**Kick-off: singing bird automaton**

Museum shops and clock dealers are asking us for a hand-wound table piece to stand beside their better clocks. They want a singing bird automaton: two feathered birds among leaves under a clear dome, with the works open to view. It has no battery and no recorded sound. We plan 150 a year. Works cost should stay under 850 euros, or the dealers' margin is gone.

What the buyers need:

- It must stand in their display cabinets, which leave 170 mm across and 290 mm in height.
- Staff pick it up with one hand to demonstrate it, so it may weigh 1.5 kg at most.
- One winding gives at least 80 seconds of performance.
- The song lies between 3 and 5.5 kHz. It comes in separate notes that glide, over a range of at least four semitones.
- Beaks open with the notes and tails move with them. Each head turns through at least 50 degrees in all.
- The owner can choose song without a break, song with pauses, or silence, and the choice stays set.
- Customers are not gentle. The winding key must take 1.5 N m, and the control 30 N.
- Fingers must not reach the birds or the works from above or from the side.
- On the counter it is wound ten times a day for a year before its first service.
- Any clock repairer must be able to take out the spring and the sound unit with hand tools, without breaking a glued or soldered joint.

Our own shop does woodwork, sheet work, turning, milling, gear cutting, assembly and finishing. Regular suppliers cover casting, forging, moulding, plastics, printing, springs, plating, leather and textiles. Please bring a layout with the loads worked out, and say plainly what still has to be tried on a first piece.

---

**What one winding has to pay for**

The spring must pump air, work the song and move two birds for 80 seconds. I start from a stock clock mainspring, 14 x 0.4 x 1,900, that gives 0.6 N m when wound. Its rate is 205,000 x 14 x 0.4³ / 12 / 1,900 = 8 N mm per radian, or 0.05 N m a turn. Six turns therefore leave 0.3 N m, and everything must still run on that. At a mean 3.6 turns a minute, six turns last about 100 seconds.

**A song that can glide**

A steel comb gives fixed notes, and so does a row of pipes, which also needs a valve for each. One whistle with a sliding piston glides by itself. With a bore of 8 and an air column of about 6 to 13, plus some 12 for the mouth, it sounds at 343 / (4 x 0.018) = 4.8 kHz down to 343 / (4 x 0.025) = 3.4 kHz. That is nearly six semitones.

Two cams shape the song. One opens the air valve for each of 39 notes in a turn, and the other draws the piston out. Their followers are stainless steel on brass, for the year on the counter. A pause cam lies between them as their spacer.

**One barrel, upright**

A second barrel for the birds would need its own winding and could drift out of time with the song. I put every cam on one upright barrel: the song cams below, and a scalloped crown above that swings the heads six times a turn. The key then screws straight onto the barrel's arbor under the base. A key at the side would need a pair of bevel gears.

**Holding the speed**

A fan in air is silent and needs no setting. At 3.5 turns of the barrel it runs at 1,960 a minute, so the train is 1 to 560: 112 to 12, 50 to 10, then a 36-tooth wheel on a three-start worm. A spur pair for that last 12 to 1, with 8 leaves and 96 teeth at module 0.5, would have a wheel of 24 radius, and the second arbor stands only 15 away.

The wheel drives the worm, so the lead angle is 25 degrees, well above a friction angle of about 9. The worm's thrust goes to a 1.2 ball, because a shoulder would take about a quarter of the drive. The worm is hardened 420 stainless. The fan is one laser-cut brass star with eight folded vanes, 44 across.

**Steady air from a jerky pump**

One board swings between two chambers, so it pumps both ways into a sprung reservoir. A crank throw of 3.5 at 46 from the hinge sweeps 2 x 35 x 51.7² / 2 x 7 / 46 = 14 cm³ a turn. I count on 10 after folds and flaps. Near the end of the spring, at 1.9 turns a second, that is 19 cm³/s. The whistle takes 17 while it sounds, about four fifths of the time, and a bleed takes 3.

At 1,000 Pa the pump board needs about 1 N at its pin, or 3.6 N mm at the crank. The barrel's last 0.3 N m gives 300 / 46.7 = 6.4 N mm there before friction. That leaves 2.8 for friction, the cams and the fan. It isn't shown to be enough, so their drag must be measured.

The boards and chest are beech, which takes glue and can be sawn and drilled. The folds are thin leather.

**Song, pauses, silence**

The control lever swings 20 degrees under a wave washer that holds it by friction. At one end a pin pushes a spring wire into the fan. At the other end a second pin holds the wire out. In the middle, a lobe on the pause cam frees the wire once a turn, and the full reservoir carries it into the vanes. The reservoir then sinks through a 0.4 bleed hole and lets go.

**A strong hand**

The arbor's weakest place is the 3 mm neck above the key's thread. With all 1.5 N m through it, the shear is 16 x 1,500 / (π x 3³) = 283 MPa, equal to about 490 MPa in tension. Free-machining stainless would yield, so the arbor is 42CrMo4, bought hardened and tempered, which yields at about 900. On the ratchet the same torque is 1,500 / 7, or about 215 N, which sets the pawl's stud: about 45 MPa in bending, where its stainless yields at some 240.

On the control, 30 N at some 22 beyond the slot bends a 5 x 2 section to about 80 MPa; half-hard C260 sheet yields above 200. The slot's ends are the stops, so the catch wire doesn't take the push.

**Birds worked through their perches**

Each perch is a 5 mm tube with two 0.8 rods inside, one for the head and one for beak and tail. The rods only rest on the rockers below, so the whole deck lifts off with its birds.

The crown cam lifts its rocker by 2, which is 3.7 at the low bird's rod and 4.2 at the high one's. A bell crank turns that into about 60 and 70 degrees of head. The valve lever also pushes the beak rocker, so beaks follow the notes. A screw under each beak's rod sets that beak just shut.

**A light, deep dome**

The dome has about 104,000 mm² of wall. At 2 mm it weighs 250 g in acrylic and 520 g in glass, and glass would take us over 1.5 kg. Sheet formed over its mouth would stretch six times, so a 2 mm wall would need 12 mm sheet. I have it blown hot in a split mould, with 1 degree of draft. The deck is see-through acrylic too, with a lilac tint, so the movement shows from above.

**Processes for 150 a year**

Press tools would never pay at this volume. Plates, levers, rockers and cam blanks are laser-cut from brass or stainless sheet, then bent, reamed or milled. Hubs, posts and arbors are turned from bar. The birds' cores are printed in resin and covered with dyed feathers, which avoids carving and injection moulds. The rosette is cast by lost wax. Most screws, the spring pins, clips, thrust ball and mainspring are stock items. There are no cables or hoses: the air ducts are drilled and milled in the wood.

**Assembly and repair**

1. The spring goes into its barrel, and the barrel stands in the base.
2. The three cam levers drop on their studs and are clipped.
3. The upper plate goes on with the governor, then ratchet, rockers and fan.
4. The bellows, chest and whistle go in as one unit on two steady pins, and are linked to the crank.
5. The deck follows with birds and leaves, then key and dome.

Repair runs backwards. The reservoir spring's post is pressed into the base behind the bellows and must be drawn out before that unit can leave, and the keeper on the control lever's fork must be pulled off. The bellows' bracket lies on the upper plate, so the mainspring is reached the same way.

**Check against the brief**

- Size: met, 151 across and 258 high.
- Mass: within 1.5 kg on estimate only. I set myself 1.25 kg, and adding up the pieces gives nearer 1.36, so the first piece must be weighed.
- 80 seconds: about 95 to 100 estimated; to be tested.
- Pitch and range: 3.4 to 4.8 kHz calculated; to be tested by ear and meter.
- Heads: met, about 60 degrees for the low bird and 70 for the high one. Beaks and tails move with the notes.
- Three settings: provided. The pause is to be tested, since the fan may tick on several times before the lobe has passed; if so, the lobe must be shorter. The washer's grip against the catch wire is still to be worked out.
- Key, 1.5 N m: the neck and the pawl's stud hold it; the whole path, from the key's wings to the spring's hooks, is to be tested.
- Control, 30 N: met in bending for a sideways push; a push up or down, and the twist at its knee, are to be tested.
- Fingers: met, the dome covers everything above the base.
- A year of ten windings a day: to be tested. The head rocker is brass on a brass cam, in grease, and I expect wear there first, so the rocker must change to stainless before release.
- Repair: no glued or soldered joint has to be broken. But the spring and the sound unit both wait for that pressed post and keeper, and the barrel's lid is pressed in too; to be tested with hand tools. If the post doesn't draw and refit firmly, it must be screwed in.
- 850 euros: not costed; shop hours and suppliers' prices must be added up before release. Laser-cut sheet, printed birds and stock hardware serve it.

One other weak spot is mine by choice: the reservoir's relief is set by bending a wire. Torque may be short in the last turns, and that stays open: if the measured drag leaves no margin, the mainspring must be stronger.

design.py (build123d, millimetres) builds the pieces and their assembly, and ends with product, the parts list, where each made piece names the folder of its shop programs. Its other words: bodies: what moves as one, the first standing still; joins: how the copies of a body hold; joints: a tree, each at 0 in the pose drawn; stops: copies that meet at the end of a range; loops: pins that close a linkage; couples: gears, screws, belts and cables; followers: pushed along until they touch; springs: their two ends; order: each copy with the way it comes from, and how far; show: about six seconds of the product at work; slings: cloth or cord fast to two bodies; bends: pressed aside as the other moves; yearly: how many are made in a year; spec: the ratings, loads, sizes and flows of such a product. Part 1 of 4:

FILE: design.py
"""Singing bird automaton: a clockwork movement with bellows and slide whistle, and two birds among leaves under a clear dome."""

import math
from functools import cache

from build123d import *


def sin(angle):
    return math.sin(math.radians(angle))


def cos(angle):
    return math.cos(math.radians(angle))


def polar(radius, angle, about=(0, 0)):
    return (about[0] + radius * cos(angle), about[1] + radius * sin(angle))


def bearing(a, b):
    """The direction from a to b, in degrees."""
    return math.degrees(math.atan2(b[1] - a[1], b[0] - a[0]))


def seen_from(origin, point, angle=0):
    """A point in the coordinates of a piece that stands at origin, turned by angle."""
    return polar(math.dist(origin, point), bearing(origin, point) - angle)


# ---- Fits
RUN = 0.04  # off a shaft that runs in a reamed hole
HARD_RUN = 0.08  # off one that is hardened and only polished
PRESS = 0.03  # on a shaft that is pressed into one; the seats of the wheels and the crank disc are knurled as well
PIN_PRESS = 0.02  # all that a pin of 2 bears; it is knurled too
SEAM = 0.05  # in a seat that is soldered or glued
SHAKE = 0.15  # end play of arbors and levers
TOUCH = 0.02  # between a follower and what it rides on
LEAD_IN = 0.3

# ---- Case. Places in plan are in the movement's frame: x along the bellows, y along the whistle toward the chest.
MOVEMENT = Rot(0, 0, 30)
BASE_D, PLATE_T = 150, 2
FOOT_H, FOOT_D, FOOT_NECK_D, FOOT_STUD = 20, 8, 5, 6.5  # M3
FOOT_R, FOOT_ANGLES = 67, (244.5, 124.5, 4.5)
FEET = [polar(FOOT_R, angle) for angle in FOOT_ANGLES]
RIM_T, RIM_D, RIM_BORE = 3, 151, 139  # a ring, open in the middle
BASE_Z = FOOT_H + RIM_T
FLOOR = BASE_Z + PLATE_T
DECK_Z, DECK_T, DECK_D = 82, 8, 141
DECK_TOP = DECK_Z + DECK_T
DECK_PILLARS, DECK_PILLAR_D, DECK_STUD = [(-54, -31), (-41, 41.5), (61, -3)], 6, 6.5
DECK_SEAT_D, DECK_OVER_SEAT = 7, 7  # the pillars' seats are milled to that from the top face, so the sheet's thickness doesn't reach the birds' rods
DECK_PILLAR_L = DECK_TOP - DECK_OVER_SEAT - FLOOR
DOME_D, DOME_H = 148, 229
DOME_DRAFT = 1
DOME_WALL = 2
DOME_SCREW_Z = DECK_Z + DECK_T / 2
DOME_SCREW_R = DOME_D / 2 - (DOME_SCREW_Z - FLOOR) * sin(DOME_DRAFT)
DOME_BUSH_D, DOME_HOLE_D = 7, 7.4  # each screw clamps its bush to the deck; the dome settles on the base within their play, and takes no load from them
CROWN_R = (DOME_D / 2 - DOME_H * sin(DOME_DRAFT)) / (1 - sin(DOME_DRAFT))
CROWN_Z = FLOOR + DOME_H - CROWN_R
ROSETTE_D, ROSETTE_H, ROSETTE_T, ROSETTE_PETALS, ROSETTE_BEADS = 44, 6.4, 1.2, 12, 72
ROSETTE_Z = CROWN_Z + math.sqrt(CROWN_R**2 - (ROSETTE_D / 2 - 2) ** 2)
CROWN_SPACER_D, CROWN_SPACER_T = 8, 4
CROWN_SPACER_Z = CROWN_Z + math.sqrt((CROWN_R - DOME_WALL) ** 2 - (CROWN_SPACER_D / 2) ** 2) - CROWN_SPACER_T

# ---- Frame of the movement
UPPER_Z = 56
UPPER_TOP = UPPER_Z + PLATE_T
PILLARS, PILLAR_D, PILLAR_STUD = [(13.5, -47.5), (-23, 9), (27, 0.5)], 6.5, 5.2
PILLAR_H = UPPER_Z - FLOOR
UPPER_OUTLINE = [(-35, -8, 6), (-19, -34, 20), (6, -56, 12), (32, -50, 1), (42, -22, 8), (42, 3.4, 4), (-28, 15.7, 4)]  # x, y, corner radius

# ---- Barrel and key
BARREL, BARREL_Z, BARREL_H = (-7, -21.5), 31, 18
DRUM_D, DRUM_BORE, GEAR_W = 52.6, 50, 4.5
WEB_T, LID_D, BOSS_D, BOSS_H = 1.5, 50.8, 11, 4
LID_PRESS = 0.05  # under 100 MPa in the rim, and it holds twenty times the cams' drag
CORE_D, JOURNAL_D, ARBOR_PIVOT_D, SQUARE = 10, 7, 5.5, 3.8
MAINSPRING_W, MAINSPRING_T, MAINSPRING_COILS = 14, 0.4, 20  # 0.6 N m wound, 0.3 after six turns and some 95 seconds
HOOK_D, HOOK_NECK_D, HOOK_NECK, HOOK_H, HOOK_DEPTH = 3, 2.2, 0.55, 0.85, 4  # headed, so the spring's eyes can't pull off
HOOK_Z = BARREL_Z + BARREL_H / 2
OUTER_HOOK, INNER_HOOK = -80, 30  # directions of the two hooks
KEY_TOP, KEY_BOTTOM, KEY_HUB_D, KEY_BRIDGE = BASE_Z - 0.6, 6.5, 8, 4.5
KEY_SPAN, KEY_RING_D, KEY_EYE_D, KEY_RING_Z, KEY_T, KEY_ANGLE = 33, 11, 6.5, 9.5, 2.5, -30

# ---- Train, 1 : 560. The barrel turns 4.7 times a minute fully wound and 2.5 near the end, 3.5 at 1,960 of the fan
# Pivots and thrust ball run in clock oil; the worm, the cams and their followers in clock grease.
MODULE, SHIFT, BACKLASH = 0.5, 0.4, 0.05
BARREL_TEETH, SECOND_LEAVES, SECOND_TEETH, CRANK_LEAVES, WORM_TEETH, WORM_STARTS = 112, 12, 50, 10, 36, 3
TO_SECOND, TO_CRANK = -20, 62
SECOND = polar(MODULE * (BARREL_TEETH + SECOND_LEAVES) / 2, TO_SECOND, BARREL)
CRANK = polar(MODULE * (SECOND_TEETH + CRANK_LEAVES) / 2, TO_CRANK, SECOND)
PIVOT_D, SECOND_SHAFT_D, CRANK_SHAFT_D, WORM_SEAT_D, CRANK_JOURNAL_D, CRANK_SEAT_D = 2, 4, 3.5, 3.9, 3, 2.5  # pivots and seats
SECOND_PINION_Z, SECOND_WHEEL_Z, SECOND_WHEEL_T, CRANK_PINION_Z = 44, 50.6, 1.2, 49.8
WORM_Z, WORM_PITCH_D, WORM_WHEEL_T, WORM_TURNS, WORM_NECK_D = 53.3, 3.5, 2.4, 2, 2.2
WORM_CHAMFER, WORM_END = 1, 1.5
WORM_HAND = -1  # left, so that the vanes flick the catch wire away from its root
WORM_PIVOT_D, THRUST_DEPTH, WORM_SHAKE = 1.2, 3, 0.25
WORM_WHEEL_Z = WORM_Z - WORM_WHEEL_T / 2
LEAD_ANGLE = math.degrees(math.asin(WORM_STARTS * MODULE / WORM_PITCH_D))  # 25 degrees, since the wheel drives the worm
WORM_LEAD = WORM_STARTS * math.pi * MODULE / cos(LEAD_ANGLE)
WORM_WHEEL_D = WORM_TEETH * MODULE / cos(LEAD_ANGLE)
WORM = (CRANK[0], CRANK[1] + (WORM_WHEEL_D + WORM_PITCH_D) / 2)
WORM_POST_D, WORM_POST_H, WORM_SPAN = 5.5, 5.2, 17.5
WORM_POSTS = [(WORM[0] + side * WORM_SPAN / 2, WORM[1]) for side in (-1, 1)]
POST_SQUARE, POST_SQUARE_H, POST_SQUARE_D = 3.2, 1, 4.5  # keys each post in the plate, to 0.7 degrees
WORM_LAND, WORM_RELIEF_D = 1.7, 1.6  # the bearings are short, so a pivot is free until its post has turned 2.3 degrees
FAN_X, FAN_D, FAN_W, FAN_T, FAN_VANES, FAN_ANGLE = 44.5, 44, 8, 0.5, 8, 15
FAN_HUB_D, FAN_SEAT_D, FAN_HUB_L, FAN_WEB_D = 4, 3, 3, 7.5
CRANK_DISC_D, CRANK_DISC_Z, CRANK_HUB_H, CRANK_DISC_T, CRANK_THROW = 15, 61, 1.5, 2.5, 3.5
LINK_Z, LINK_T, LINK_PIN_D = CRANK_DISC_Z + CRANK_HUB_H + CRANK_DISC_T + SEAM, 1, 3

# ---- Click work
RATCHET_D, RATCHET_ROOT_D, RATCHET_TEETH, RATCHET_T, RATCHET_ANGLE = 15, 12.6, 16, 2, 281
RATCHET_Z = UPPER_TOP + SHAKE
ARBOR_PIN_Z = RATCHET_Z + RATCHET_T + 0.55
PAWL_T, PAWL_REACH, PAWL_TRAIL, PAWL_HEEL, PAWL_HEEL_R = 1.5, 13, 51, (9.6, -3), 1.5  # its stud lies outside the teeth's tangent, so their load draws it in
CLICK_STUD_D, CLICK_SEAT_D = 4, 3.5  # for 215 N when a hand winds against the full spring
CLICK = polar(PAWL_REACH, RATCHET_ANGLE - PAWL_TRAIL, BARREL)
CLICK_T, CLICK_W, CLICK_TOE, CLICK_ROOT, CLICK_BEND, CLICK_BEND_R, CLICK_POST_D = 0.4, 2, 8, 7, 45, 10, 4.5
CLICK_PRELOAD = 6
CLICK_ANGLE = RATCHET_ANGLE + 65
CLICK_TIP = polar(-1, CLICK_ANGLE, polar(PAWL_HEEL_R + TOUCH, CLICK_ANGLE - 90, polar(math.hypot(*PAWL_HEEL), RATCHET_ANGLE + bearing((0, 0), PAWL_HEEL), BARREL)))
CLICK_CENTRE = polar(CLICK_BEND_R + CLICK_T, CLICK_ANGLE - 90, polar(CLICK_TOE, CLICK_ANGLE, CLICK_TIP))
CLICK_POST = polar(CLICK_ROOT - CLICK_POST_D / 2, CLICK_ANGLE - CLICK_BEND, polar(CLICK_BEND_R + CLICK_T / 2, CLICK_ANGLE + 90 - CLICK_BEND, CLICK_CENTRE))

# ---- Song cams and their levers
CAM_R, CAM_T, CAM_PILOT_D, CAM_PAD_D, CAM_ROOT_R = 28.2, 1, 10, 36, 0.6
VALVE_CAM_Z, PITCH_CAM_Z, NOTE_DEPTH, PITCH_DEPTH = 27, 29, 0.75, 2.3
CAM_SCREWS = [polar(12, angle) for angle in (0, 110, 235)]  # uneven, so the cams fit one way only
REST = 12  # degrees of silence between phrases
PHRASES = [(9, 0.2, 1.7, 0.45), (4, 1.3, 0.2, 0.9), (6, 0.4, 0.4, 0.7), (9, 1.8, 0.3, 0.45), (3, 0.5, 1.1, 1.1), (8, 1.2, 0.2, 0.5)]  # notes, first and last level, glide
LEVER_T, STUD_D, STUD_H, HUB_D, HUB_COLLAR_D = 1, 2.5, 7, 3.5, 4.6
CLIP_GROOVE_D, CLIP_D, CLIP_T, STUD_END = 1.9, 4.5, 0.5, 2  # DIN 6799: the levers come off, and then the barrel
VALVE_PIVOT, VALVE_NOSE, VALVE_NOSE_R, PADDLE_Y = (-38.5, -27), 204, 0.3, 2.5
PITCH_PIVOT, PITCH_NOSE, PITCH_NOSE_R, PITCH_KNEE, PITCH_SWING = (1, -54.5), 265, 0.4, (-23.5, 5.5), 13
PITCH_LEVER_Z, JOGGLE_ANGLE, JOGGLE_L = PITCH_CAM_Z + LEVER_T, 28, 5
COIL_WIRE, COIL_R, COIL_TURNS, COIL_LEG, COIL_PRELOAD, COIL_HOLE_D, COIL_GAP = 0.4, 2.2, 3, 6, 55, 0.6, 0.05  # the springs of the valve lever and the pause lever
COIL_SKEW = math.degrees(math.atan2(COIL_LEG, COIL_R))
COIL_REACH = math.hypot(COIL_LEG, COIL_R)
COIL_Z, PAUSE_COIL_Z = FLOOR + COIL_WIRE / 2 + SEAM, FLOOR + 0.8
VALVE_ARM = 92  # the direction of the arm that the spring hooks into
VALVE_ANCHOR = polar(COIL_REACH, VALVE_ARM + 2 * COIL_SKEW, VALVE_PIVOT)
GUARD, GUARD_D, GUARD_H, GUARD_BEND_R = (-44, -52), 1.2, 12.5, 8

# ---- Bellows, 10 cm3 to a turn of the crank: front board, pump board, middle board and reservoir board fan out from the head of the chest
BELLOWS_Z, BELLOWS_H, BELLOWS_L, HINGE_X = 44.5, 35, 52, -12
FRONT_T, PUMP_T, MIDDLE_T, RESERVOIR_T, GAP, WEDGE, TENON = 3, 6, 6, 5, 2, 5, 4
MIDDLE_Y = 28
PUMP_Y = MIDDLE_Y - GAP - PUMP_T
FRONT_Y = PUMP_Y - GAP
RESERVOIR_Y = MIDDLE_Y + MIDDLE_T + GAP
PUMP_HINGE, RESERVOIR_HINGE = (HINGE_X, PUMP_Y + PUMP_T / 2), (HINGE_X, RESERVOIR_Y + RESERVOIR_T / 2)
FRONT_L, SWINGING_L = 51.2, 51.7  # so that the two boards of each chamber end abreast
CHAMBERS = [(FRONT_Y + GAP / 2, -1.5 * WEDGE, -0.6), (MIDDLE_Y - GAP / 2, -WEDGE / 2, 0), (RESERVOIR_Y - GAP / 2, WEDGE / 2, 0)]  # y at the hinge, direction, shift of its skin along that
SKIN_T = 0.25  # the thinnest leather that can be blocked
SKIN_FOLD, SKIN_START, EAR_GAP = 0.7, 1.5, 0.3  # the fold is that share of the gap deep: a span of 11.3 at the end, where the boards open to 10.7
SKIN_LAP, SKIN_TAB, SKIN_TAB_L, SKIN_TAB_END = 1.8, 2.95, 6, 12  # glued on the boards' edges; wider over the hinge slits and onto the chest, and narrow again before the middle board's inlet
HINGE_T, HINGE_L, HINGE_SLIT = 0.5, 6, 0.8  # leather hinges of the boards' full height, glued in kerfs
FLAP_L, FLAP_W, FLAP_T, PORT_D = 16, 7, 0.05, 3  # glued for 2.5 at the square end, a flap lifts at 50 Pa
DUCT_UP = 6.5  # the two air ducts lie that far over and under the middle
INLET_A, INLET_B, OUTLET_A, OUTLET_B, SUPPLY, RELIEF = (30, 0), (22, -DUCT_UP), (16, DUCT_UP), (36, 0), (6, -DUCT_UP), (38, 0)  # along and up a board
RELIEF_ROOT_X, RELIEF_ROOT, RELIEF_WIRE, RELIEF_BEND_R, RELIEF_GAP = -21, 5, 1, 1.5, 2.3  # the relief opens at 3.5 degrees of the reservoir, and is set by bending the wire
RESERVOIR_STOP, RESERVOIR_STOP_D, RESERVOIR_STOP_DEPTH = (30, -7.5), 3, 3
PUMP_PIN_AT, PUMP_PIN_DEPTH = 46, 8
PUMP_PIN = polar(PUMP_PIN_AT, -WEDGE, PUMP_HINGE)
CRANK_ANGLE = bearing(CRANK, PUMP_PIN) - 90
CRANK_PIN = polar(CRANK_THROW, CRANK_ANGLE, CRANK)
SPRING_POST, SPRING_POST_D, RESERVOIR_WIRE, RESERVOIR_WIRE_Z = (-32.5, 59), 3, 1, 57
RESERVOIR_WIRE_ANGLE, RESERVOIR_BEND_R, RESERVOIR_PRELOAD = -8, 2, 8  # about 1,000 Pa over the reservoir's whole stroke
CHEST_X, CHEST_Y, CHEST_T, HEAD_X, HEAD_BACK_X, POCKET_DEPTH, DUCT_X, CHANNEL_Y = -48, 27, 10, -24, -28, 7, -19.5, 21.5
COVER_T, COVER_SCREWS = 1, [(-44, 45), (-37.5, 51), (-31, 57.5)]
BLEED_D = 0.4  # in the cover, over the channel: it lets the reservoir sink, and so ends the pause
BRACKET_T, BRACKET_SCREW, BRACKET_NAIL = 1, (-1.5, -10), (-7.5, 0.5)  # along the front board: its screws into the plate and the chest

# ---- Whistle and air valve: with its mouth, an air column of 6 to 13 sounds from about 4.8 to 3.3 kHz, on 17 cm3 a second
WHISTLE_X, WHISTLE_Z, WHISTLE_D, WHISTLE_BORE, WHISTLE_L, WHISTLE_SPIGOT_D = -38, 36, 10, 8, 37, 9.4
PLUG_L, WINDWAY, WINDWAY_L, WIND_ENTRY = 9, 0.25, 1.2, 1
LABIUM_ANGLE, MOUTH = 35, (3.25, 9.5)  # the mouth's corner over the axis and from the chest, which puts the lip 1.6 from the windway
WHISTLE_END = CHEST_Y - WHISTLE_L
PISTON_Y, PISTON_L, PISTON_CROWN, PISTON_CUP_D, PISTON_HOOK_Y, PISTON_HOOK_R, ROD_D = 12, 6, 2, 5.5, -40, 1.5, 1
VALVE_X, VALVE_Z, BRIDGE_T, PALLET_T, FACING_T, PALLET_R = -44, 31, 1, 1, 0.5, 5.3
VALVE_LASH, VALVE_SETTING = 0.1, 0.6  # at the rod, so that the valve seats; it is set by a screw in the paddle, which stands that far out
VALVE_OFFSET = (VALVE_X - WHISTLE_X, VALVE_Z - WHISTLE_Z)
SADDLE_T, SADDLE_W, SADDLE_R, SADDLE_FOOT = 0.8, 14, 7, 7.5
SADDLE_SCREW = (WHISTLE_X - 12.5, CHEST_Y - COVER_T - SADDLE_W / 2)
STEADY_PINS = [polar(side * 4.6, 90, SADDLE_SCREW) for side in (-1, 1)]  # they place the chest, and so the valve rod, each time it is put back

# ---- Control lever: song at 0, song with a pause in each turn of the barrel from 6 to 14 degrees, off at 20
CONTROL, CONTROL_ANGLE, CONTROL_SWING, CONTROL_W, CONTROL_DROP, CONTROL_KNEE, CONTROL_L = (31.5, -42.5), -95, 20, 5, 55, 10, 34
CONTROL_T, CONTROL_PIN_D, WAVE_T, WAVE_GAP = 2, 3.2, 0.5, 0.6  # the friction washer that keeps it set
CATCH_WIRE, CATCH_BEND_R, CATCH_X, CATCH_Y, CATCH_ROOT_Z, CATCH_OUT, CATCH_Z, CATCH_TOP = 0.7, 1.5, 42.3, -25, 30, 3.2, 27.5, 42  # 2 more in x, and its tip is in the fan
FORK_PINS, FORK_PIN_D, FORK_PIN_L = [(2.9, 28.5), (12.1, 28.5)], 1.5, 4  # on the lever: the first pushes the catch in for off, the second holds it out for song
KEEPER_T = 0.8  # closes the fork over the wire
PAUSE_CAM_R, PAUSE_LIFT, PAUSE_RAMP, PAUSE_FLAT, PAUSE_AT = 24.7, 1, 25, 1, 60  # one lobe, at a rest of the song
PAUSE_PIVOT, PAUSE_NOSE, PAUSE_NOSE_R, PAUSE_T, PAUSE_TAB_Y, PAUSE_GAP = (24.5, -24.5), 8, 0.8, 0.6, 2.5, 0.4  # the nose trails its stud
PAUSE_ARM, PAUSE_WIRE, PAUSE_PRELOAD = 90, 0.5, 45  # the direction of the arm that its spring hooks into, and that spring
PAUSE_ANCHOR = polar(COIL_REACH, PAUSE_ARM + 2 * COIL_SKEW, PAUSE_PIVOT)
PAUSE_Z = (VALVE_CAM_Z + CAM_T + PITCH_CAM_Z - PAUSE_T) / 2
STUDS = [VALVE_PIVOT, PITCH_PIVOT, PAUSE_PIVOT]

# ---- Crown cam and the two rockers that lift the birds' rods
CROWN_CAM_R, CROWN_CAM_WALL, CROWN_CAM_WEB, CROWN_CAM_H, SCALLOPS, SCALLOP_R, SCALLOP_DEPTH = 14.5, 2, 2.5, 5.5, 6, 10, 2
RIB_R, RIB_W, RIB_H, RIB_FLOOR, RIB_ROOT_R = 19, 1.4, 4, 0.5, 2.6
CROWN_CAM_SCREWS = [polar(9, angle) for angle in (30, 210)]
ROCKER_Z, ROCKER_T, BAR_T, TENON_L = 62.5, 1.5, 1.5, 5
ROCKER_BORE, ROCKER_HUB_D, ROCKER_SEAT_D, ROCKER_HUB_L, ROCKER_BOSS_D = 3, 5, 4.5, 10, 6.6  # on so long a hub a rocker rolls a quarter of a degree
POST_D, POST_H, POST_FLAT, POST_SPIGOT_D, POST_SIDE = 5.5, 7, 2.1, 3, 3.3  # a post stands that far to the left of its blade
HEAD_ROCKER, HEAD_WAY, HEAD_NOSE_AT, HEAD_NOSE_R, HEAD_TENON_AT, HEAD_PAD_Z = (15.5, -33.2), 122, 16.8, 3, 31, 68.5
BEAK_ROCKER, BEAK_WAY, BEAK_LEG_AT, BEAK_TENON_AT, BEAK_BAR_Z = (-26.2, -2), -49, 7.5, 12, 60.8
BEAK_PAD_Z = 64.5  # the heads of two screws in the beak bar, which set each beak just shut, 0.8 either way
ROCKERS = [(HEAD_ROCKER, HEAD_WAY), (BEAK_ROCKER, BEAK_WAY)]
ROCKER_POSTS = [polar(POST_SIDE, way + 90, pivot) for pivot, way in ROCKERS]
HEAD_NOSE = polar(HEAD_NOSE_AT, HEAD_WAY, HEAD_ROCKER)
BEAK_TOE = polar(-BEAK_LEG_AT, BEAK_WAY, BEAK_ROCKER)
CROWN_CAM_ANGLE = bearing(BARREL, HEAD_NOSE)

# ---- Perches. Bird 1 is the low red one, bird 2 the high yellow one.
PERCHES, PERCH_TOPS, HEADINGS, HEAD_TURN = [(-24.5, -21.5), (0, 0)], (108, 137.5), (138, 190), 33
PERCH_D, PERCH_BORE, PERCH_Z, GUIDE_L = 5, 4, 80, 6
FLANGE_D, FLANGE_T, FLANGE_SCREW_R, FLANGE_ANGLES = 26, 1, 9, (24, 60)
SOCKET_D, SOCKET_L, SOCKET_DEPTH, SOCKET_NECK = 7, 10.5, 7, 3.2
REST_D, REST_BORE, REST_Z = 4.5, 3.6, 6.4  # the socket's top: with the deck off, the rods' hooks sink 0.6 onto it, and levers and head stay in mesh
BIRD_ROD_D, ROD_SIDE, HOOK_R, HOOK_END, COLLAR_D, COLLAR_L = 0.8, 1.15, 1.2, 4, 1.8, 1.85
HEAD_RODS = [polar(ROD_SIDE, heading + 90, at) for at, heading in zip(PERCHES, HEADINGS)]
BEAK_RODS = [polar(ROD_SIDE, heading - 90, at) for at, heading in zip(PERCHES, HEADINGS)]
FLANGE_SCREWS = [polar(side * FLANGE_SCREW_R, angle, at) for at, angle in zip(PERCHES, FLANGE_ANGLES) for side in (1, -1)]

# ---- A bird: x forward
NECK_X, NECK_D, NECK_SEAT_D, NECK_BUSH_D, NECK_TOP = 8, 2.4, 2, 3.6, 24.5
NECK_ARM_Z, NECK_ARM_L, NECK_ARM_T = 16.2, 4.8, 0.8  # a finger that reaches right across the bell crank's edge in every position
FRAME_T, BIRD_LEVER_T, BIRD_LEVER_Y = 1, 0.6, 2.4
LEVER_BORE, LEVER_SEAT_D, LEVER_HUB_D, LEVER_HUB_L, LEVER_BOSS_D, SPIGOT_D = 1.5, 2.4, 2.8, 3, 3.8, 1  # on its hub a lever wobbles less than a degree
CRANK_PIVOT, CRANK_TILT, CRANK_ARM_W, TAIL_PIVOT, TAIL_HOOK_Z, TAB_Z, TAB_L = (7.4, 9.5), 14, 1.4, (-12, 4), 7.6, 12.2, 4.5
HEAD_HOOK_Z = CRANK_PIVOT[1] - CRANK_PIVOT[0] * sin(CRANK_TILT) / cos(CRANK_TILT)
CRANK_TOUCH = (NECK_X - ((BIRD_LEVER_Y + BIRD_LEVER_T) * sin(HEAD_TURN) + NECK_ARM_T / 2) / cos(HEAD_TURN), NECK_ARM_Z - NECK_ARM_T / 2)
CRANK_FACE = seen_from(CRANK_PIVOT, CRANK_TOUCH, CRANK_TILT)[0] - TOUCH
NECK_WIRE, NECK_COIL_R, NECK_TURNS, NECK_LEGS, NECK_PRELOAD, NECK_COIL_Z, NECK_SEAT_Z = 0.25, 2.1, 6, (3.7, 2.8), 60, 21, 20.2  # the spring that turns the head back
NECK_COIL_ANGLE = 180 + math.degrees(math.asin((FRAME_T + NECK_WIRE) / 2 / math.hypot(NECK_COIL_R, NECK_LEGS[0]))) - bearing((0, 0), (NECK_COIL_R, NECK_LEGS[0]))
NECK_TIP = seen_from((0, 0), (NECK_COIL_R, -NECK_LEGS[1]), HEAD_TURN - NECK_COIL_ANGLE)
HEAD_D, HEAD_Z, BILL_Z, HEAD_TOP, BILL_TIP, BEAK_PIVOT, BEAK_W, BEAK_ARM_T = 10.4, 24.7, 31.8, 36.2, 12.8, (3.6, 30.8), 3.6, 1.2
BEAK_WIRE_D, BEAK_SPRING_X, BEAK_SEAT_Z, EYE_D, EYE_Y, EYE_PIN_D = 1, 1.2, 34.8, 2, 3.8, 0.9
SHELL_OUT, SHELL_IN, SHELL_BOSS = 0.15, 0.9, (-5, 11)  # the core under the feathers lies between those two depths
PLUMAGE, STREAKS, STREAK_DEPTH = 0.25, 9, 0.22
BODY_ROWS = [  # breast or belly point, back point, half width
    ((13.6, NECK_TOP), (2.4, NECK_TOP), 5.6), ((13.9, 19), (0.8, 21.6), 6.4), ((13.2, 12), (-2, 18.8), 7.8), ((9.8, 5.5), (-5.5, 16), 8.6),
    ((3, 2), (-9.5, 13), 8.5), ((-6, -0.5), (-14.5, 9.5), 7.6), ((-15, -3.5), (-20.5, 5.8), 6.4), ((-25, -6), (-28, 2.8), 5.4)]
WING_QUILLS = [((-9, 5.6, 2.2), (-31, 5.4, -9), 3), ((-7, 6.3, 5), (-31.5, 6.2, -6.4), 3), ((-5, 6.6, 8), (-27, 6, -2.2), 3)]  # root, tip, half width
QUILL_D, QUILL_DEPTH, VANE_T, QUILL_SIZES = 0.9, 3, 0.3, {"Long tail feather": (18, 2.7), "Short tail feather": (14, 2.5)}  # length and half width of the vane
TAIL_END, TAIL_STUB_H = (-28, -1), 3.2
TAIL_QUILLS = [  # feather, its hole to the left of and over the tail's middle, then its droop, spread and roll
    ("Long tail feather", 0, 0.6, 9, 0, 0), *[row for side in (1, -1) for row in (("Long tail feather", side * 0.85, -0.65, 15, side * 5, side * 6), ("Short tail feather", side * 1.7, 0.5, 26, side * 13, side * 14))]]

# ---- Foliage, in the product's own frame
TRUNK_D, TRUNK_H, BRANCH_D, BRANCH_BEND_R, BRANCH_DEPTH, STALK_D, STALK_L = 5, 33, 2, 4, 3.5, 1, 16
TRUNK_ANGLE = 206
TRUNK = polar((TRUNK_D + PERCH_D) / 2 + TOUCH, TRUNK_ANGLE)
TRUNK_Z, TIE_Z, TIE_D = DECK_TOP + FLANGE_T, 94.5, 0.8
BRANCHES = {  # height and direction of its hole in the trunk, then its corners
    "Arch branch": (121.5, 160, [(-22.5, 4, 134.5), (-18.5, 7, 142), (-10.5, 9, 149), (1, 12, 158), (16, 14, 166)]),
    "Upright branch": (118.5, 300, [(16.5, -9, 127), (24.5, -8, 140), (26, -8, 150), (26, -8, 170)]),
    "Drooping branch": (115.5, 195, [(-17, -4, 129), (-25.5, -4, 137), (-36, -9, 124.5), (-37.5, -10, 118)]),
    "Side branch": (112.5, 100, [(8, 7, 119), (18, 9, 121), (31, 12, 125.5)]),
    "Short branch": (109.5, 225, [(-21, -8, 112.5), (-29, -11, 112.5), (-36, -14, 114.5)]),
    "Low branch": (106, 290, [(34, -16, 100), (42, -14, 101), (46.5, -10, 106), (46.5, -8, 118)])}
LEAF_T, LEAF_FOLD, LEAF_TEETH, VEINS = 0.5, 24, 10, 4
LEAF_SIZES = {"long": (19, 12.5), "round": (16, 14)}
LEAVES = [  # piece, branch, the point where its stalk is fixed, the point it reaches for, its roll from facing front
    ("Leaf", "Upright branch", (26, -8, 169), (8, -11, 179), 0),
    ("Dark leaf", "Arch branch", (15, 14, 165.5), (34.5, 16, 166), 130),
    ("Round leaf", "Upright branch", (25.8, -8, 148), (33, -14, 164.5), 0),
    ("Leaf", "Upright branch", (14, -9, 126), (21.5, -17, 149), 30),
    ("Dark leaf", "Arch branch", (-5, 10.5, 153), (11, 19, 165), 120),
    ("Dark leaf", "Side branch", (5.5, 5.5, 118.5), (23, -1, 131), 130),
    ("Dark leaf", "Side branch", (29.5, 11.5, 125), (46, 14, 119), 140),
    ("Leaf", "Low branch", (46.5, -8, 116.5), (42, -9, 135), 60),
    ("Dark round leaf", "Low branch", (39.5, -14.5, 101), (22, -4, 108), 15),
    ("Leaf", "Low branch", (35.5, -14, 102.5), (47.5, -34, 100.5), -45),
    ("Dark leaf", "Low branch", (21, -20, 104.5), (18.5, -21.5, 97.5), 75),
    ("Round leaf", "Upright branch", (-4.3, -6.7, 117.5), (5.5, -19, 131.5), 0),
    ("Dark round leaf", "Upright branch", (0.5, -7, 119.5), (12.5, -9.5, 109.5), -5),
    ("Round leaf", "Side branch", (-1, 5.5, 115), (9, 20, 127), 60),
    ("Leaf", "Drooping branch", (-15, -4, 125), (-12, -12, 146), 40),
    ("Dark leaf", "Drooping branch", (-27, -4.5, 134), (-16, 1, 148.5), 180),
    ("Leaf", "Short branch", (-34.5, -13.5, 114), (-43, -18, 130), 50),
    ("Dark round leaf", "Drooping branch", (-37, -10, 120), (-40.5, 1, 108.5), 55),
    ("Round leaf", "Drooping branch", (-13.5, -4, 121.5), (-27, -15, 110), 25),
    ("Brown leaf", "Upright branch", (8, -8.3, 123), (7, -11, 136), 20)]
BERRY_D = 6
BERRIES = [("Arch branch", (-8, -1, 121.5), (-10.6, -14, 129)), ("Drooping branch", (-19.5, -4, 132), (-22, -18, 134)), ("Drooping branch", (-18.5, -2.5, 129), (-23, -14, 126.5))]


# ================================================================ Shapes that many pieces use

ON_END = (Align.CENTER, Align.CENTER, Align.MIN)


def profile(*points):
    """Half of a turned piece, through (radius, z) points."""
    with BuildSketch(Plane.XZ) as half:
        with BuildLine():
            Polyline(*points, close=True)
        make_face()
    return half.sketch


def stepped(start, *steps, bore=0, edge=LEAD_IN):
    """Half of a stepped shaft from z = start: each step is (diameter, the z where it ends), and every outer corner is chamfered."""
    radii, heights = [bore / 2, *(d / 2 for d, _ in steps), bore / 2], [start, *(z for _, z in steps)]
    points = [(bore / 2, start)]
    for k in range(1, len(steps) + 1):
        r, low, high = radii[k], heights[k - 1], heights[k]
        first, last = (min(edge, (r - radii[n]) / 3, (high - low) / 4) for n in (k - 1, k + 1))
        points += [(r - first, low), (r, low + first)] if first >= 0.05 else [(r, low)]
        points += [(r, high - last), (r - last, high)] if last >= 0.05 else [(r, high)]
    return profile(*points, (bore / 2, heights[-1]))


def outline(*corners):
    """A flat shape through (x, y) corners; a third number rounds that corner."""
    if sum(a[0] * b[1] - a[1] * b[0] for a, b in zip(corners, (*corners[1:], corners[0]))) < 0:
        corners = corners[::-1]
    with BuildSketch() as shape:
        Polygon(*[corner[:2] for corner in corners], align=None)
        for radius in {corner[2] for corner in corners if len(corner) > 2}:
            fillet([shape.vertices().sort_by_distance((*corner[:2], 0))[0] for corner in corners if corner[2:] == (radius,)], radius)
    return shape.sketch


def arm(*nodes):
    """The outline of a lever: (x, y, radius) circles, each joined to the next by tangents."""
    with BuildSketch() as shape:
        for (*a, ra), (*b, rb) in zip(nodes, nodes[1:]):
            way, open_by = bearing(a, b), math.degrees(math.acos((ra - rb) / math.dist(a, b)))
            with BuildLine():
                Line(polar(ra, way - open_by, a), polar(rb, way - open_by, b))
                ThreePointArc(polar(rb, way - open_by, b), polar(rb, way, b), polar(rb, way + open_by, b))
                Line(polar(rb, way + open_by, b), polar(ra, way + open_by, a))
                ThreePointArc(polar(ra, way + open_by, a), polar(-ra, way, a), polar(ra, way - open_by, a))
            make_face()
    return shape.sketch


def strip(x0, y0, x1, y1):
    return outline((x0, y0), (x1, y0), (x1, y1), (x0, y1))


def holes(d, *places):
    """Round holes of one size, to take from a sketch."""
    with BuildSketch() as shape:
        with Locations(*places):
            Circle(d / 2)
    return shape.sketch


def gear(teeth, shift=0, helix=0):
    """The section of an involute wheel, 20 degrees, with a tooth on +x."""
    pitch_r, pressure = MODULE * teeth / 2 / cos(helix), math.atan(math.tan(math.radians(20)) / cos(helix))
    base_r, tip_r, root_r = pitch_r * math.cos(pressure), pitch_r + MODULE * (1 + shift), pitch_r - MODULE * (1.25 - shift)
    thick = (MODULE * (math.pi / 2 + 2 * shift * math.tan(math.radians(20))) - BACKLASH) / cos(helix)

    def half(r):
        at = math.acos(base_r / max(r, base_r))
        return math.degrees(thick / 2 / pitch_r + math.tan(pressure) - pressure - math.tan(at) + at)

    flank = (root_r, (root_r + tip_r) / 2, tip_r)
    with BuildSketch() as wheel:
        with BuildLine():
            for k in range(teeth):
                at, step = 360 * k / teeth, 360 / teeth
                add([Edge.make_three_point_arc(*points) for points in (
                    [polar(r, at - half(r)) for r in flank], [polar(tip_r, at + side * half(tip_r)) for side in (-1, 0, 1)],
                    [polar(r, at + half(r)) for r in flank[::-1]], [polar(root_r, at + a) for a in (half(root_r), step / 2, step - half(root_r))])])
        make_face()
    return wheel.sketch


def k_factor(radius, thickness):
    return 0.38 if radius <= thickness else 0.43 if radius <= 3 * thickness else 0.5


def allowance(angle, radius, thickness):
    return math.radians(abs(angle)) * (radius + k_factor(radius, thickness) * thickness)


def folded(flat, thickness, bends):
    """A flat piece after its bends (a, b, angle, radius): what lies left of the line a to b goes up by a positive angle."""
    for a, b, angle, radius in reversed(bends):
        line, length, zone = Pos(*a) * Rot(0, 0, bearing(a, b)), math.dist(a, b), allowance(angle, radius, thickness)
        flat, band = flat.moved(line.inverse()), Solid.make_box(length, zone, 3 * thickness, Plane((0, -zone / 2, -thickness)))
        hinge = Axis((0, -zone / 2, thickness + radius if angle > 0 else -radius), (1, 0, 0))
        root = (flat & band).bounding_box()
        section = Face(Wire.make_polygon([(x, -zone / 2, z) for x, z in ((root.min.X, 0), (root.max.X, 0), (root.max.X, thickness), (root.min.X, thickness))]))
        knee = Solid.revolve(section, abs(angle), hinge if angle > 0 else hinge.reverse())
        flange, rest = sorted((flat - band).solids(), key=lambda side: side.distance_to((root.center().X, zone / 2, 0)))
        flat = (rest + knee + flange.moved(Pos(0, -zone)).rotate(hinge, angle)).moved(line)
    return flat


def bent_sheet(blank, thickness, bends):
    with BuildPart() as flat:
        extrude(blank, thickness, dir=(0, 0, 1))
    with BuildPart() as sheet:
        add(folded(flat.part, thickness, bends))
    return sheet.part


def flat_sheet(blank, thickness):
    with BuildPart() as sheet:
        extrude(blank, thickness, dir=(0, 0, 1))
    return sheet.part


def bent_wire(d, radius, points):
    """Round wire through the points, bent at that radius."""
    with BuildPart() as wire:
        with BuildLine() as path:
            FilletPolyline(*points, radius=radius) if len(points) > 2 else Line(*points)
        with BuildSketch(Plane(points[0], z_dir=Vector(points[1]) - Vector(points[0]))):
            Circle(d / 2)
        sweep(path=path.wire())
    return wire.part


def straight_wire(d, length):
    with BuildPart() as wire:
        Cylinder(d / 2, length, align=ON_END)
    return wire.part


def coil_spring(wire, outer, coils, free, fitted):
    with BuildPart() as spring:
        Cylinder(outer / 2, fitted, align=ON_END)
        Cylinder(outer / 2 - wire, fitted, align=ON_END, mode=Mode.SUBTRACT)
    return spring.part


def torsion_legs(wire, radius, turns, hand, low, high):
    """The corners of a torsion spring's legs: each is (length, how far its tip lies under the first coil for the low leg, over it for the high one), and runs on from the coil."""
    top = turns * (wire + COIL_GAP)
    return [(radius, -hand * low[0], -low[1]), (radius, -hand * low[0], 0), (radius, 0, 0)], [(radius, 0, top), (radius, hand * high[0], top), (radius, hand * high[0], high[1])]


def torsion_spring(wire, radius, turns, *ends):
    legs, half = torsion_legs(wire, radius, turns, *ends), wire / 2 + 0.01
    with BuildPart() as spring:
        revolve(stepped(-half, (2 * (radius + half), legs[1][0][2] + half), bore=2 * (radius - half), edge=0), Axis.Z)
        for leg in legs:
            add(bent_wire(wire, 2 * wire, leg))
    return spring.part


def turned(half):
    with BuildPart() as piece:
        revolve(half, Axis.Z)
    return piece.part


def drilled(d, depth, at, way):
    """The room that a twist drill leaves, to its full diameter at that depth."""
    return turned(profile((0, -1), (d / 2, -1), (d / 2, depth), (0, depth + 0.3 * d))).moved(Plane(at, z_dir=way).location)


def lens(root, tip, half_width, half_thick, across):
    """One feather, from a slim root over its widest place to a blunt tip."""
    root, tip = Vector(root), Vector(tip)
    way = (tip - root).normalized()
    across = (Vector(across) - way * way.dot(Vector(across))).normalized()
    with BuildPart() as feather:
        for along, share in ((0, 0.3), (0.25, 0.72), (0.55, 1), (0.8, 0.76), (1, 0.16)):
            with BuildSketch(Plane(root + (tip - root) * along, x_dir=across, z_dir=way)):
                Ellipse(half_width * share, max(half_thick * share, 0.35))
        loft()
    return feather.part


# ================================================================ Standard parts

SCREW_HEADS = {2: (3.8, 1.3, 0.4), 3: (5.5, 2, 0.5), 4: (7, 2.6, 0.7)}  # ISO 1207: head diameter, height, pitch


def cheese_screw(d, length):
    head_d, head_h, _ = SCREW_HEADS[d]
    with BuildPart() as screw:
        revolve(stepped(-length, (d, 0), (head_d, head_h), edge=0.2), Axis.Z)
        with Locations((0, 0, head_h)):
            Box(head_d, d / 4, head_h * 0.9, mode=Mode.SUBTRACT)
    return screw.part


def make_dome_screw():  # DIN 963 M3 x 10
    with BuildPart() as screw:
        revolve(profile((0, -10), (1.2, -10), (1.5, -9.7), (1.5, -1.65), (2.95, -0.2), (2.95, 0), (0, 0)), Axis.Z)
        Box(7, 0.8, 1.4, mode=Mode.SUBTRACT)
    return screw.part


def wood_screw(length):  # DIN 96, round head, 2 mm
    with BuildPart() as screw:
        revolve(profile((0, -length), (1, 2.4 - length), (1, 0), (1.9, 0), (1.9, 0.5), (1.5, 1.05), (0.8, 1.4), (0, 1.4)), Axis.Z)
        with Locations((0, 0, 1.4)):
            Box(4, 0.5, 1.5, mode=Mode.SUBTRACT)
    return screw.part


def make_nut():  # ISO 4032 M3
    with BuildPart() as nut:
        with BuildSketch():
            RegularPolygon(5.5 / 2, 6, major_radius=False)
        extrude(amount=2.4)
        revolve(profile((1.5, 0), (2.7, 0), (3.3, 0.4), (3.3, 2), (2.7, 2.4), (1.5, 2.4)), Axis.Z, mode=Mode.INTERSECT)
    return nut.part


def spring_pin(d, length):  # ISO 8752, as it sits in its hole
    with BuildPart() as pin:
        revolve(stepped(0, (d, length), bore=0.6 * d, edge=d / 10), Axis.Z)
        Box(d, d / 10, length, align=(Align.MIN, Align.CENTER, Align.MIN), mode=Mode.SUBTRACT)
    return pin.part


def bearing_ball(d):  # ISO 3290
    with BuildPart() as piece:
        Sphere(d / 2)
    return piece.part


def make_clip():  # DIN 6799 1.9
    return flat_sheet(holes(CLIP_D, (0, 0)) - holes(CLIP_GROOVE_D, (0, 0)) - strip(0, -0.82, CLIP_D, 0.82), CLIP_T)


HEX_HEAD_H, SETTING_L = 1.4, 3


def make_setting_screw():  # DIN 933 M2 x 3
    with BuildPart() as screw:
        with BuildSketch():
            RegularPolygon(4 / 2, 6, major_radius=False)
        extrude(amount=HEX_HEAD_H)
        revolve(profile((0, 0), (2.4, 0), (2.4, HEX_HEAD_H - 0.25), (1.95, HEX_HEAD_H), (0, HEX_HEAD_H)), Axis.Z, mode=Mode.INTERSECT)
        revolve(profile((0, -SETTING_L), (0.75, -SETTING_L), (1, 0.25 - SETTING_L), (1, 0), (0, 0)), Axis.Z)
    return screw.part


def make_wave_washer():  # DIN 137 for M3
    return turned(stepped(0, (7, WAVE_T), bore=3.2, edge=0))


def make_mainspring():
    """Hardened strip with an eye at each end; its outer eye lies on +x."""
    inner, outer = CORE_D / 2 + TOUCH, DRUM_BORE / 2 - MAINSPRING_T - TOUCH
    step, last = (outer - inner) / (2 * MAINSPRING_COILS), 168
    with BuildPart() as spring:
        with BuildSketch():
            with BuildLine():
                for k in range(2 * MAINSPRING_COILS + 1):
                    centre = polar(step * (k % 2), last)
                    for r in (inner + k * step, inner + k * step + MAINSPRING_T):
                        ThreePointArc(*[polar(r, last - 180 * k - turn, centre) for turn in (0, 90, 180)])
                for r, angle in ((inner, last), (outer, last - 180)):
                    Line(polar(r, angle), polar(r + MAINSPRING_T, angle))
            make_face()
        extrude(amount=MAINSPRING_W / 2, both=True)
        for r, angle in ((inner, INNER_HOOK - OUTER_HOOK), (outer, 0)):
            with Locations(Rot(0, 0, angle) * Pos(r + MAINSPRING_T / 2, 0, 0) * Rot(0, 90, 0)):
                Cylinder(HOOK_D / 2 + SEAM, 2 * MAINSPRING_T, mode=Mode.SUBTRACT)
    return spring.part


# ================================================================ Case

def control_slot():
    """The control lever passes down through the base; the slot's ends are its stops."""
    side = CONTROL_W / 2 + SEAM
    corner = lambda along, across, angle: polar(across, angle + 90, polar(along, angle, CONTROL))
    first, last = CONTROL_ANGLE, CONTROL_ANGLE - CONTROL_SWING
    return outline((*corner(CONTROL_KNEE - 2, side, first), 0.5), (*corner(CONTROL_KNEE + 4, side, first), 0.5), (*corner(CONTROL_KNEE + 4.6, 0, (first + last) / 2), 8),
                   (*corner(CONTROL_KNEE + 4, -side, last), 0.5), (*corner(CONTROL_KNEE - 2, -side, last), 0.5))


BASE_HOLES = {  # diameter, places
    "reamed": [(ARBOR_PIVOT_D, [BARREL]), (PIVOT_D, [SECOND, CRANK, SPRING_POST]), (STUD_D, STUDS), (3, PILLARS)],
    "tapped": [(3, FEET), (2, [SADDLE_SCREW, CONTROL])],
    "drilled": [(3.4, DECK_PILLARS), (COIL_HOLE_D, [VALVE_ANCHOR, PAUSE_ANCHOR]), (GUARD_D + SEAM, [GUARD]), (FORK_PIN_D, STEADY_PINS)]}


def make_base_plate():
    with BuildPart() as plate:
        with BuildSketch():
            Circle(BASE_D / 2)
            add(control_slot(), mode=Mode.SUBTRACT)
            for d, places in sum(BASE_HOLES.values(), []):
                add(holes(d, *places), mode=Mode.SUBTRACT)
        extrude(amount=PLATE_T)
    return plate.part


def make_rim():
    with BuildPart() as rim:
        with BuildSketch():
            Circle(RIM_D / 2)
            Circle(RIM_BORE / 2, mode=Mode.SUBTRACT)
            add(holes(FOOT_D + 4, *FEET))
            add(holes(3.4, *FEET), mode=Mode.SUBTRACT)
        extrude(amount=RIM_T)
    return rim.part


def make_foot():
    r, neck, top = FOOT_D / 2, FOOT_NECK_D / 2, FOOT_H + FOOT_STUD
    with BuildPart() as foot:
        with BuildSketch(Plane.XZ):
            with BuildLine():
                Line((0, 0), (0.5, 0))
                RadiusArc((0.5, 0), (r, r - 0.5), 0.5 - r)
                Polyline((r, r - 0.5), (r, 6.3), (neck, 8.3), (neck, 10.3), (r, 11.8), (r, 14), (neck, 15.5), (neck, 18), (3.5, 19), (3.5, FOOT_H),
                         (1.5, FOOT_H), (1.5, top - LEAD_IN), (1.5 - LEAD_IN, top), (0, top), (0, 0))
            make_face()
        revolve(axis=Axis.Z)
    return foot.part


def make_deck_pillar():
    with BuildPart() as pillar:
        revolve(stepped(0, (DECK_PILLAR_D, DECK_PILLAR_L), (2.2, DECK_PILLAR_L + 1.5), (3, DECK_PILLAR_L + DECK_STUD)), Axis.Z)
        add(drilled(3, 8, (0, 0, 0), (0, 0, 1)), mode=Mode.SUBTRACT)
        add(drilled(2.5, 10, (0, 0, 0), (0, 0, 1)), mode=Mode.SUBTRACT)
    return pillar.part


DECK_HOLES = {"tapped": [(3, DECK_PILLARS), (2, FLANGE_SCREWS)], "drilled": [(PERCH_D + 0.1, PERCHES)]}
DECK_EDGE_TAP, DECK_EDGE_DRILL = 9.5, 11.5


def make_deck():
    with BuildPart() as deck:
        with BuildSketch():
            Circle(DECK_D / 2)
            for d, places in sum(DECK_HOLES.values(), []):
                add(holes(d, *places), mode=Mode.SUBTRACT)
        extrude(amount=DECK_T)
        extrude(holes(DECK_SEAT_D, *DECK_PILLARS), DECK_T - DECK_OVER_SEAT, mode=Mode.SUBTRACT)
        for angle in FOOT_ANGLES:
            for d, depth in ((3, DECK_EDGE_TAP), (2.5, DECK_EDGE_DRILL)):
                add(drilled(d, depth, (*polar(DECK_D / 2, angle), DECK_T / 2), polar(-1, angle)), mode=Mode.SUBTRACT)
    return deck.part


def dome_body(inset):
    """The room inside a surface that lies so far in from the dome's outside."""
    r, centre = CROWN_R - inset, (0, CROWN_Z - FLOOR)
    with BuildPart() as body:
        with BuildSketch(Plane.XZ):
            with BuildLine():
                Polyline(polar(r, 90, centre), (0, SHAKE), (DOME_D / 2 - inset, SHAKE), polar(r, DOME_DRAFT, centre))
                ThreePointArc(*[polar(r, angle, centre) for angle in (DOME_DRAFT, 45, 90)])
            make_face()
        revolve(axis=Axis.Z)
    return body.part


def make_dome():
    with BuildPart() as dome:
        add(dome_body(0))
        add(dome_body(DOME_WALL), mode=Mode.SUBTRACT)
        with Locations((0, 0, DOME_H)):
            Hole(4.5 / 2, 2 * DOME_WALL)
        for angle in FOOT_ANGLES:
            with Locations(Plane((*polar(DOME_SCREW_R, angle), DOME_SCREW_Z - FLOOR), z_dir=polar(1, angle))):
                Hole(DOME_HOLE_D / 2, 2 * DOME_WALL)
    return dome.part


DOME_BUSH_L = DOME_SCREW_R - DECK_D / 2


def make_dome_bush():
    """Takes a dome screw's countersunk head, and bears on the deck's edge."""
    with BuildPart() as bush:
        revolve(stepped(-DOME_BUSH_L, (DOME_BUSH_D, 0), edge=0), Axis.Z)
        CounterSinkHole(3.2 / 2, 6.3 / 2, DOME_BUSH_L, 90)
    return bush.part


ROSETTE_BALL = ((ROSETTE_D / 2 - 1) ** 2 + (ROSETTE_H - ROSETTE_T) ** 2) / (2 * (ROSETTE_H - ROSETTE_T))


def rosette_height(r, under=0):
    return ROSETTE_H - ROSETTE_BALL + math.sqrt((ROSETTE_BALL - under) ** 2 - r**2)

def rosette_casting():
    """A shallow shell with swirling petals and a beaded rim; its boss stands on the dome's crown."""
    rim, ball, height = ROSETTE_D / 2, ROSETTE_BALL, rosette_height
    on = lambda r, angle, under: (*polar(r, angle), height(r, under))
    boss_z = FLOOR + DOME_H - ROSETTE_Z
    with BuildPart() as rosette:
        with BuildSketch(Plane.XZ):
            with BuildLine():
                RadiusArc((4.7, height(4.7, ROSETTE_T)), (4, height(4, ROSETTE_T) - 0.7), -0.7)
                Polyline((4, height(4, ROSETTE_T) - 0.7), (3.8, boss_z), (0, boss_z), (0, ROSETTE_H + 0.4), (3.6, ROSETTE_H + 0.4), (4.2, height(4.2)))
                RadiusArc((4.2, height(4.2)), (rim - 1, ROSETTE_T), ball)
                Polyline((rim - 1, ROSETTE_T), (rim - 0.1, ROSETTE_T - 0.1), (rim, 0), (rim - 2, 0), (rim - 2.4, height(rim - 2.4, ROSETTE_T)))
                RadiusArc((rim - 2.4, height(rim - 2.4, ROSETTE_T)), (4.7, height(4.7, ROSETTE_T)), ROSETTE_T - ball)
            make_face()
        revolve(axis=Axis.Z)
        with BuildPart(mode=Mode.PRIVATE) as petals:
            for path, thick in (([(5.5, 0), (12, 7), (18, 24)], 0.85), ([(8, 17), (12, 22), (15, 30)], 0.6)):
                points = [on(r, angle, 0.15) for r, angle in path]
                with BuildLine() as rib:
                    ThreePointArc(*points)
                with BuildSketch(Plane(points[0], z_dir=rib.line % 0)):
                    Circle(thick)
                sweep(path=rib.line)
                for point, share in ((points[0], 1.08), (points[2], 1.2)):
                    with Locations(point):
                        Sphere(thick * share)
        with PolarLocations(0, ROSETTE_PETALS):
            add(petals.part)
        with Locations((0, 0, ROSETTE_T - 0.2)), PolarLocations(rim - 0.75, ROSETTE_BEADS):
            Sphere(0.6)
    return rosette.part


def make_rosette():
    with BuildPart() as rosette:
        add(rosette_casting())
        Cylinder(4 / 2, 2 * ROSETTE_H, align=ON_END, mode=Mode.SUBTRACT)
    return rosette.part


def make_crown_spacer():
    return flat_sheet(holes(CROWN_SPACER_D, (0, 0)) - holes(4.2, (0, 0)), CROWN_SPACER_T)


# ================================================================ Frame, barrel and click work

BRACKET_FRAME = Pos(HINGE_X, FRONT_Y) * Rot(0, 0, -2 * WEDGE)
BRACKET_HOLE = tuple((BRACKET_FRAME * Pos(*BRACKET_SCREW)).position)[:2]
UPPER_HOLES = {
    "reamed": [(ARBOR_PIVOT_D, [BARREL]), (PIVOT_D, [SECOND]), (CLICK_SEAT_D, [CLICK]), (3, [CRANK, *PILLARS, *ROCKER_POSTS, CLICK_POST])],
    "tapped": [(2, [BRACKET_HOLE])]}


def make_upper_plate():
    with BuildPart() as plate:
        with BuildSketch():
            add(outline(*UPPER_OUTLINE))
            with Locations(HEAD_NOSE):
                SlotOverall(15, 4.5, rotation=HEAD_WAY, mode=Mode.SUBTRACT)  # the head rocker reaches the crown cam
            with Locations(BEAK_TOE):
                SlotOverall(8, 3, rotation=BEAK_WAY, mode=Mode.SUBTRACT)  # the beak rocker's leg
            with Locations(*WORM_POSTS):
                Rectangle(POST_SQUARE, POST_SQUARE, mode=Mode.SUBTRACT)
            for d, places in sum(UPPER_HOLES.values(), []):
                add(holes(d, *places), mode=Mode.SUBTRACT)
        extrude(amount=PLATE_T)
    return plate.part


def make_pillar():
    return turned(stepped(-PILLAR_STUD, (3, 0), (PILLAR_D, PILLAR_H), (3, PILLAR_H + PILLAR_STUD)))


ARBOR_END, ARBOR_TOP = KEY_TOP - 6.5, ARBOR_PIN_Z + 1.8


def arbor_blank():
    core_low, core_high = BARREL_Z + WEB_T + SHAKE / 2, BARREL_Z + BARREL_H - WEB_T - SHAKE / 2
    steps = [(4, KEY_TOP - 1.2), (3, KEY_TOP), (ARBOR_PIVOT_D - RUN, FLOOR), (JOURNAL_D - RUN, core_low), (CORE_D, core_high), (JOURNAL_D - RUN, UPPER_Z - SHAKE), (ARBOR_PIVOT_D - RUN, ARBOR_TOP)]
    return turned(stepped(ARBOR_END - FLOOR, *[(d, z - FLOOR) for d, z in steps]))


def make_arbor():
    """The winding arbor: M4 for the key below, a square for the ratchet wheel on top."""
    with BuildPart() as arbor:
        add(arbor_blank())
        with BuildSketch(Plane.XY.offset(RATCHET_Z - FLOOR)):
            Circle(JOURNAL_D)
            Rectangle(SQUARE - RUN, SQUARE - RUN, mode=Mode.SUBTRACT)
        extrude(amount=ARBOR_TOP - RATCHET_Z, mode=Mode.SUBTRACT)
        with Locations((0, 0, ARBOR_PIN_Z - FLOOR)):
            Cylinder(0.5, JOURNAL_D, rotation=(0, 90, 0), mode=Mode.SUBTRACT)
        add(drilled(HOOK_D, HOOK_DEPTH + 0.6, (*polar(CORE_D / 2, INNER_HOOK - RATCHET_ANGLE), HOOK_Z - FLOOR), polar(-1, INNER_HOOK - RATCHET_ANGLE)), mode=Mode.SUBTRACT)
    return arbor.part


KEY_TAP, KEY_DRILL = 7.5, 9.5


def key_hub_blank():
    with BuildPart() as hub:
        revolve(stepped(0, (KEY_HUB_D, KEY_TOP - KEY_BOTTOM)), Axis.Z)
        for d, depth in ((4, KEY_TAP), (3.3, KEY_DRILL)):
            add(drilled(d, depth, (0, 0, KEY_TOP - KEY_BOTTOM), (0, 0, -1)), mode=Mode.SUBTRACT)
    return hub.part


def make_key_hub():
    with BuildPart() as hub:
        add(key_hub_blank())
        Box(2 * KEY_HUB_D, KEY_T + SEAM, KEY_BRIDGE, align=ON_END, mode=Mode.SUBTRACT)
    return hub.part


def make_key_wings():
    rings = [(side * (KEY_SPAN - KEY_RING_D) / 2, KEY_RING_Z - KEY_BOTTOM) for side in (-1, 1)]
    with BuildPart() as wings:
        with BuildSketch() as bow:
            add(strip(rings[0][0], 0, rings[1][0], KEY_BRIDGE))
            add(holes(KEY_RING_D, *rings))
            fillet(bow.vertices().filter_by(lambda corner: abs(corner.X) < rings[1][0] - 1), 1.5)
            add(holes(KEY_EYE_D, *rings), mode=Mode.SUBTRACT)
        extrude(amount=KEY_T)
    return wings.part


BARREL_TAPS = [seen_from((0, 0), place, TO_SECOND - CROWN_CAM_ANGLE) for place in CROWN_CAM_SCREWS]


def make_barrel():
    with BuildPart() as barrel:
        revolve(stepped(0, (DRUM_D, BARREL_H), (BOSS_D - RUN, BARREL_H + BOSS_H), edge=0.2), Axis.Z)
        for d, depth in ((LID_D, WEB_T), (DRUM_BORE, BARREL_H - WEB_T), (JOURNAL_D, BARREL_H + BOSS_H)):
            Cylinder(d / 2, depth, align=ON_END, mode=Mode.SUBTRACT)
        add(drilled(HOOK_D, 3, (*polar(DRUM_D / 2, OUTER_HOOK - TO_SECOND), HOOK_Z - BARREL_Z), polar(-1, OUTER_HOOK - TO_SECOND)), mode=Mode.SUBTRACT)
        extrude(holes(2, *BARREL_TAPS).moved(Pos(0, 0, BARREL_H)), WEB_T, dir=(0, 0, -1), mode=Mode.SUBTRACT)
        extrude((gear(BARREL_TEETH, -SHIFT) - holes(DRUM_D - 1, (0, 0))).moved(Pos(0, 0, BARREL_H)), GEAR_W, dir=(0, 0, -1))
    return barrel.part


def spring_hook(*shank):
    """Its head passes through an eye of the mainspring, which then pulls into the neck; the shank begins at z = 0."""
    return turned(stepped(-HOOK_H, (HOOK_D - 0.1, -HOOK_NECK), (HOOK_NECK_D, 0), *shank, edge=0))


def make_barrel_hook():
    wall = (DRUM_D - DRUM_BORE) / 2
    return spring_hook((HOOK_D + PRESS, wall), (HOOK_D + 1, wall + 0.4))


def make_arbor_hook():
    return spring_hook((HOOK_D + PRESS, HOOK_DEPTH))


def make_barrel_lid():
    """Closes the barrel, and carries the song cams on its pilot."""
    with BuildPart() as lid:
        revolve(stepped(VALVE_CAM_Z - BARREL_Z, (CAM_PILOT_D - RUN, PITCH_CAM_Z + CAM_T - BARREL_Z), (CAM_PAD_D, 0), (LID_D + LID_PRESS, WEB_T), bore=JOURNAL_D, edge=0.2), Axis.Z)
        extrude(holes(2, *CAM_SCREWS), BARREL_H, both=True, mode=Mode.SUBTRACT)
    return lid.part


def song():
    """Each phrase as the barrel angles at which the valve shuts, and the pitch cam's (angle, level) corners."""
    span = 360 / len(PHRASES)
    for k, (notes, first, last, glide) in enumerate(PHRASES):
        step = (span - REST) / notes
        shuts = [k * span + REST / 2 + n * step for n in range(notes + 1)]
        levels = [first + (last - first) * n / notes for n in range(notes + 1)]
        corners = [corner for at, level in zip(shuts[:-1], levels) for corner in ((at, level), (at + 0.55 * step, level + glide))]
        yield shuts, [*corners, (shuts[-1], last)]


def cam_holes():
    return holes(CAM_PILOT_D, (0, 0)) + holes(2.2, *CAM_SCREWS)


def make_valve_cam():
    """Each tooth is a note; the valve is shut in the notches."""
    root = CAM_R - NOTE_DEPTH
    apex = root - CAM_ROOT_R * (math.sqrt(2) - 1)
    notch = outline((apex, 0, CAM_ROOT_R), (apex + 2, -2), (apex + 2, 2))
    with BuildPart() as cam:
        with BuildSketch():
            Circle(CAM_R)
            for shuts, _ in song():
                with Locations(*[Rot(0, 0, VALVE_NOSE - at) for at in shuts[1:-1]]):
                    add(notch, mode=Mode.SUBTRACT)
                first, last = VALVE_NOSE - shuts[0], VALVE_NOSE - shuts[0] + REST
                foot = lambda at, side: polar(CAM_ROOT_R, at + 180 - side * 45, polar(root + CAM_ROOT_R, at))
                with BuildLine():
                    ThreePointArc(polar(root, first), polar(root, (first + last) / 2), polar(root, last))
                    for at, side in ((first, -1), (last, 1)):
                        RadiusArc(polar(root, at), foot(at, side), side * CAM_ROOT_R)
                    Polyline(foot(first, -1), polar(2, first - 45, foot(first, -1)), polar(2, last + 45, foot(last, 1)), foot(last, 1))
                make_face(mode=Mode.SUBTRACT)
            add(cam_holes(), mode=Mode.SUBTRACT)
        extrude(amount=CAM_T)
    return cam.part


def make_pitch_cam():
    """The higher its edge, the further out the piston and the lower the note."""
    low, dwell = CAM_R - PITCH_DEPTH, REST / 4
    corners = [(-dwell, low / cos(dwell) - low), (dwell, low / cos(dwell) - low), *[corner for _, phrase in song() for corner in phrase]]
    with BuildPart() as cam:
        with BuildSketch():
            add(outline(*[(*polar(low + level, PITCH_NOSE - at), CAM_ROOT_R) for at, level in corners]))
            add(cam_holes(), mode=Mode.SUBTRACT)
        extrude(amount=CAM_T)
    return cam.part
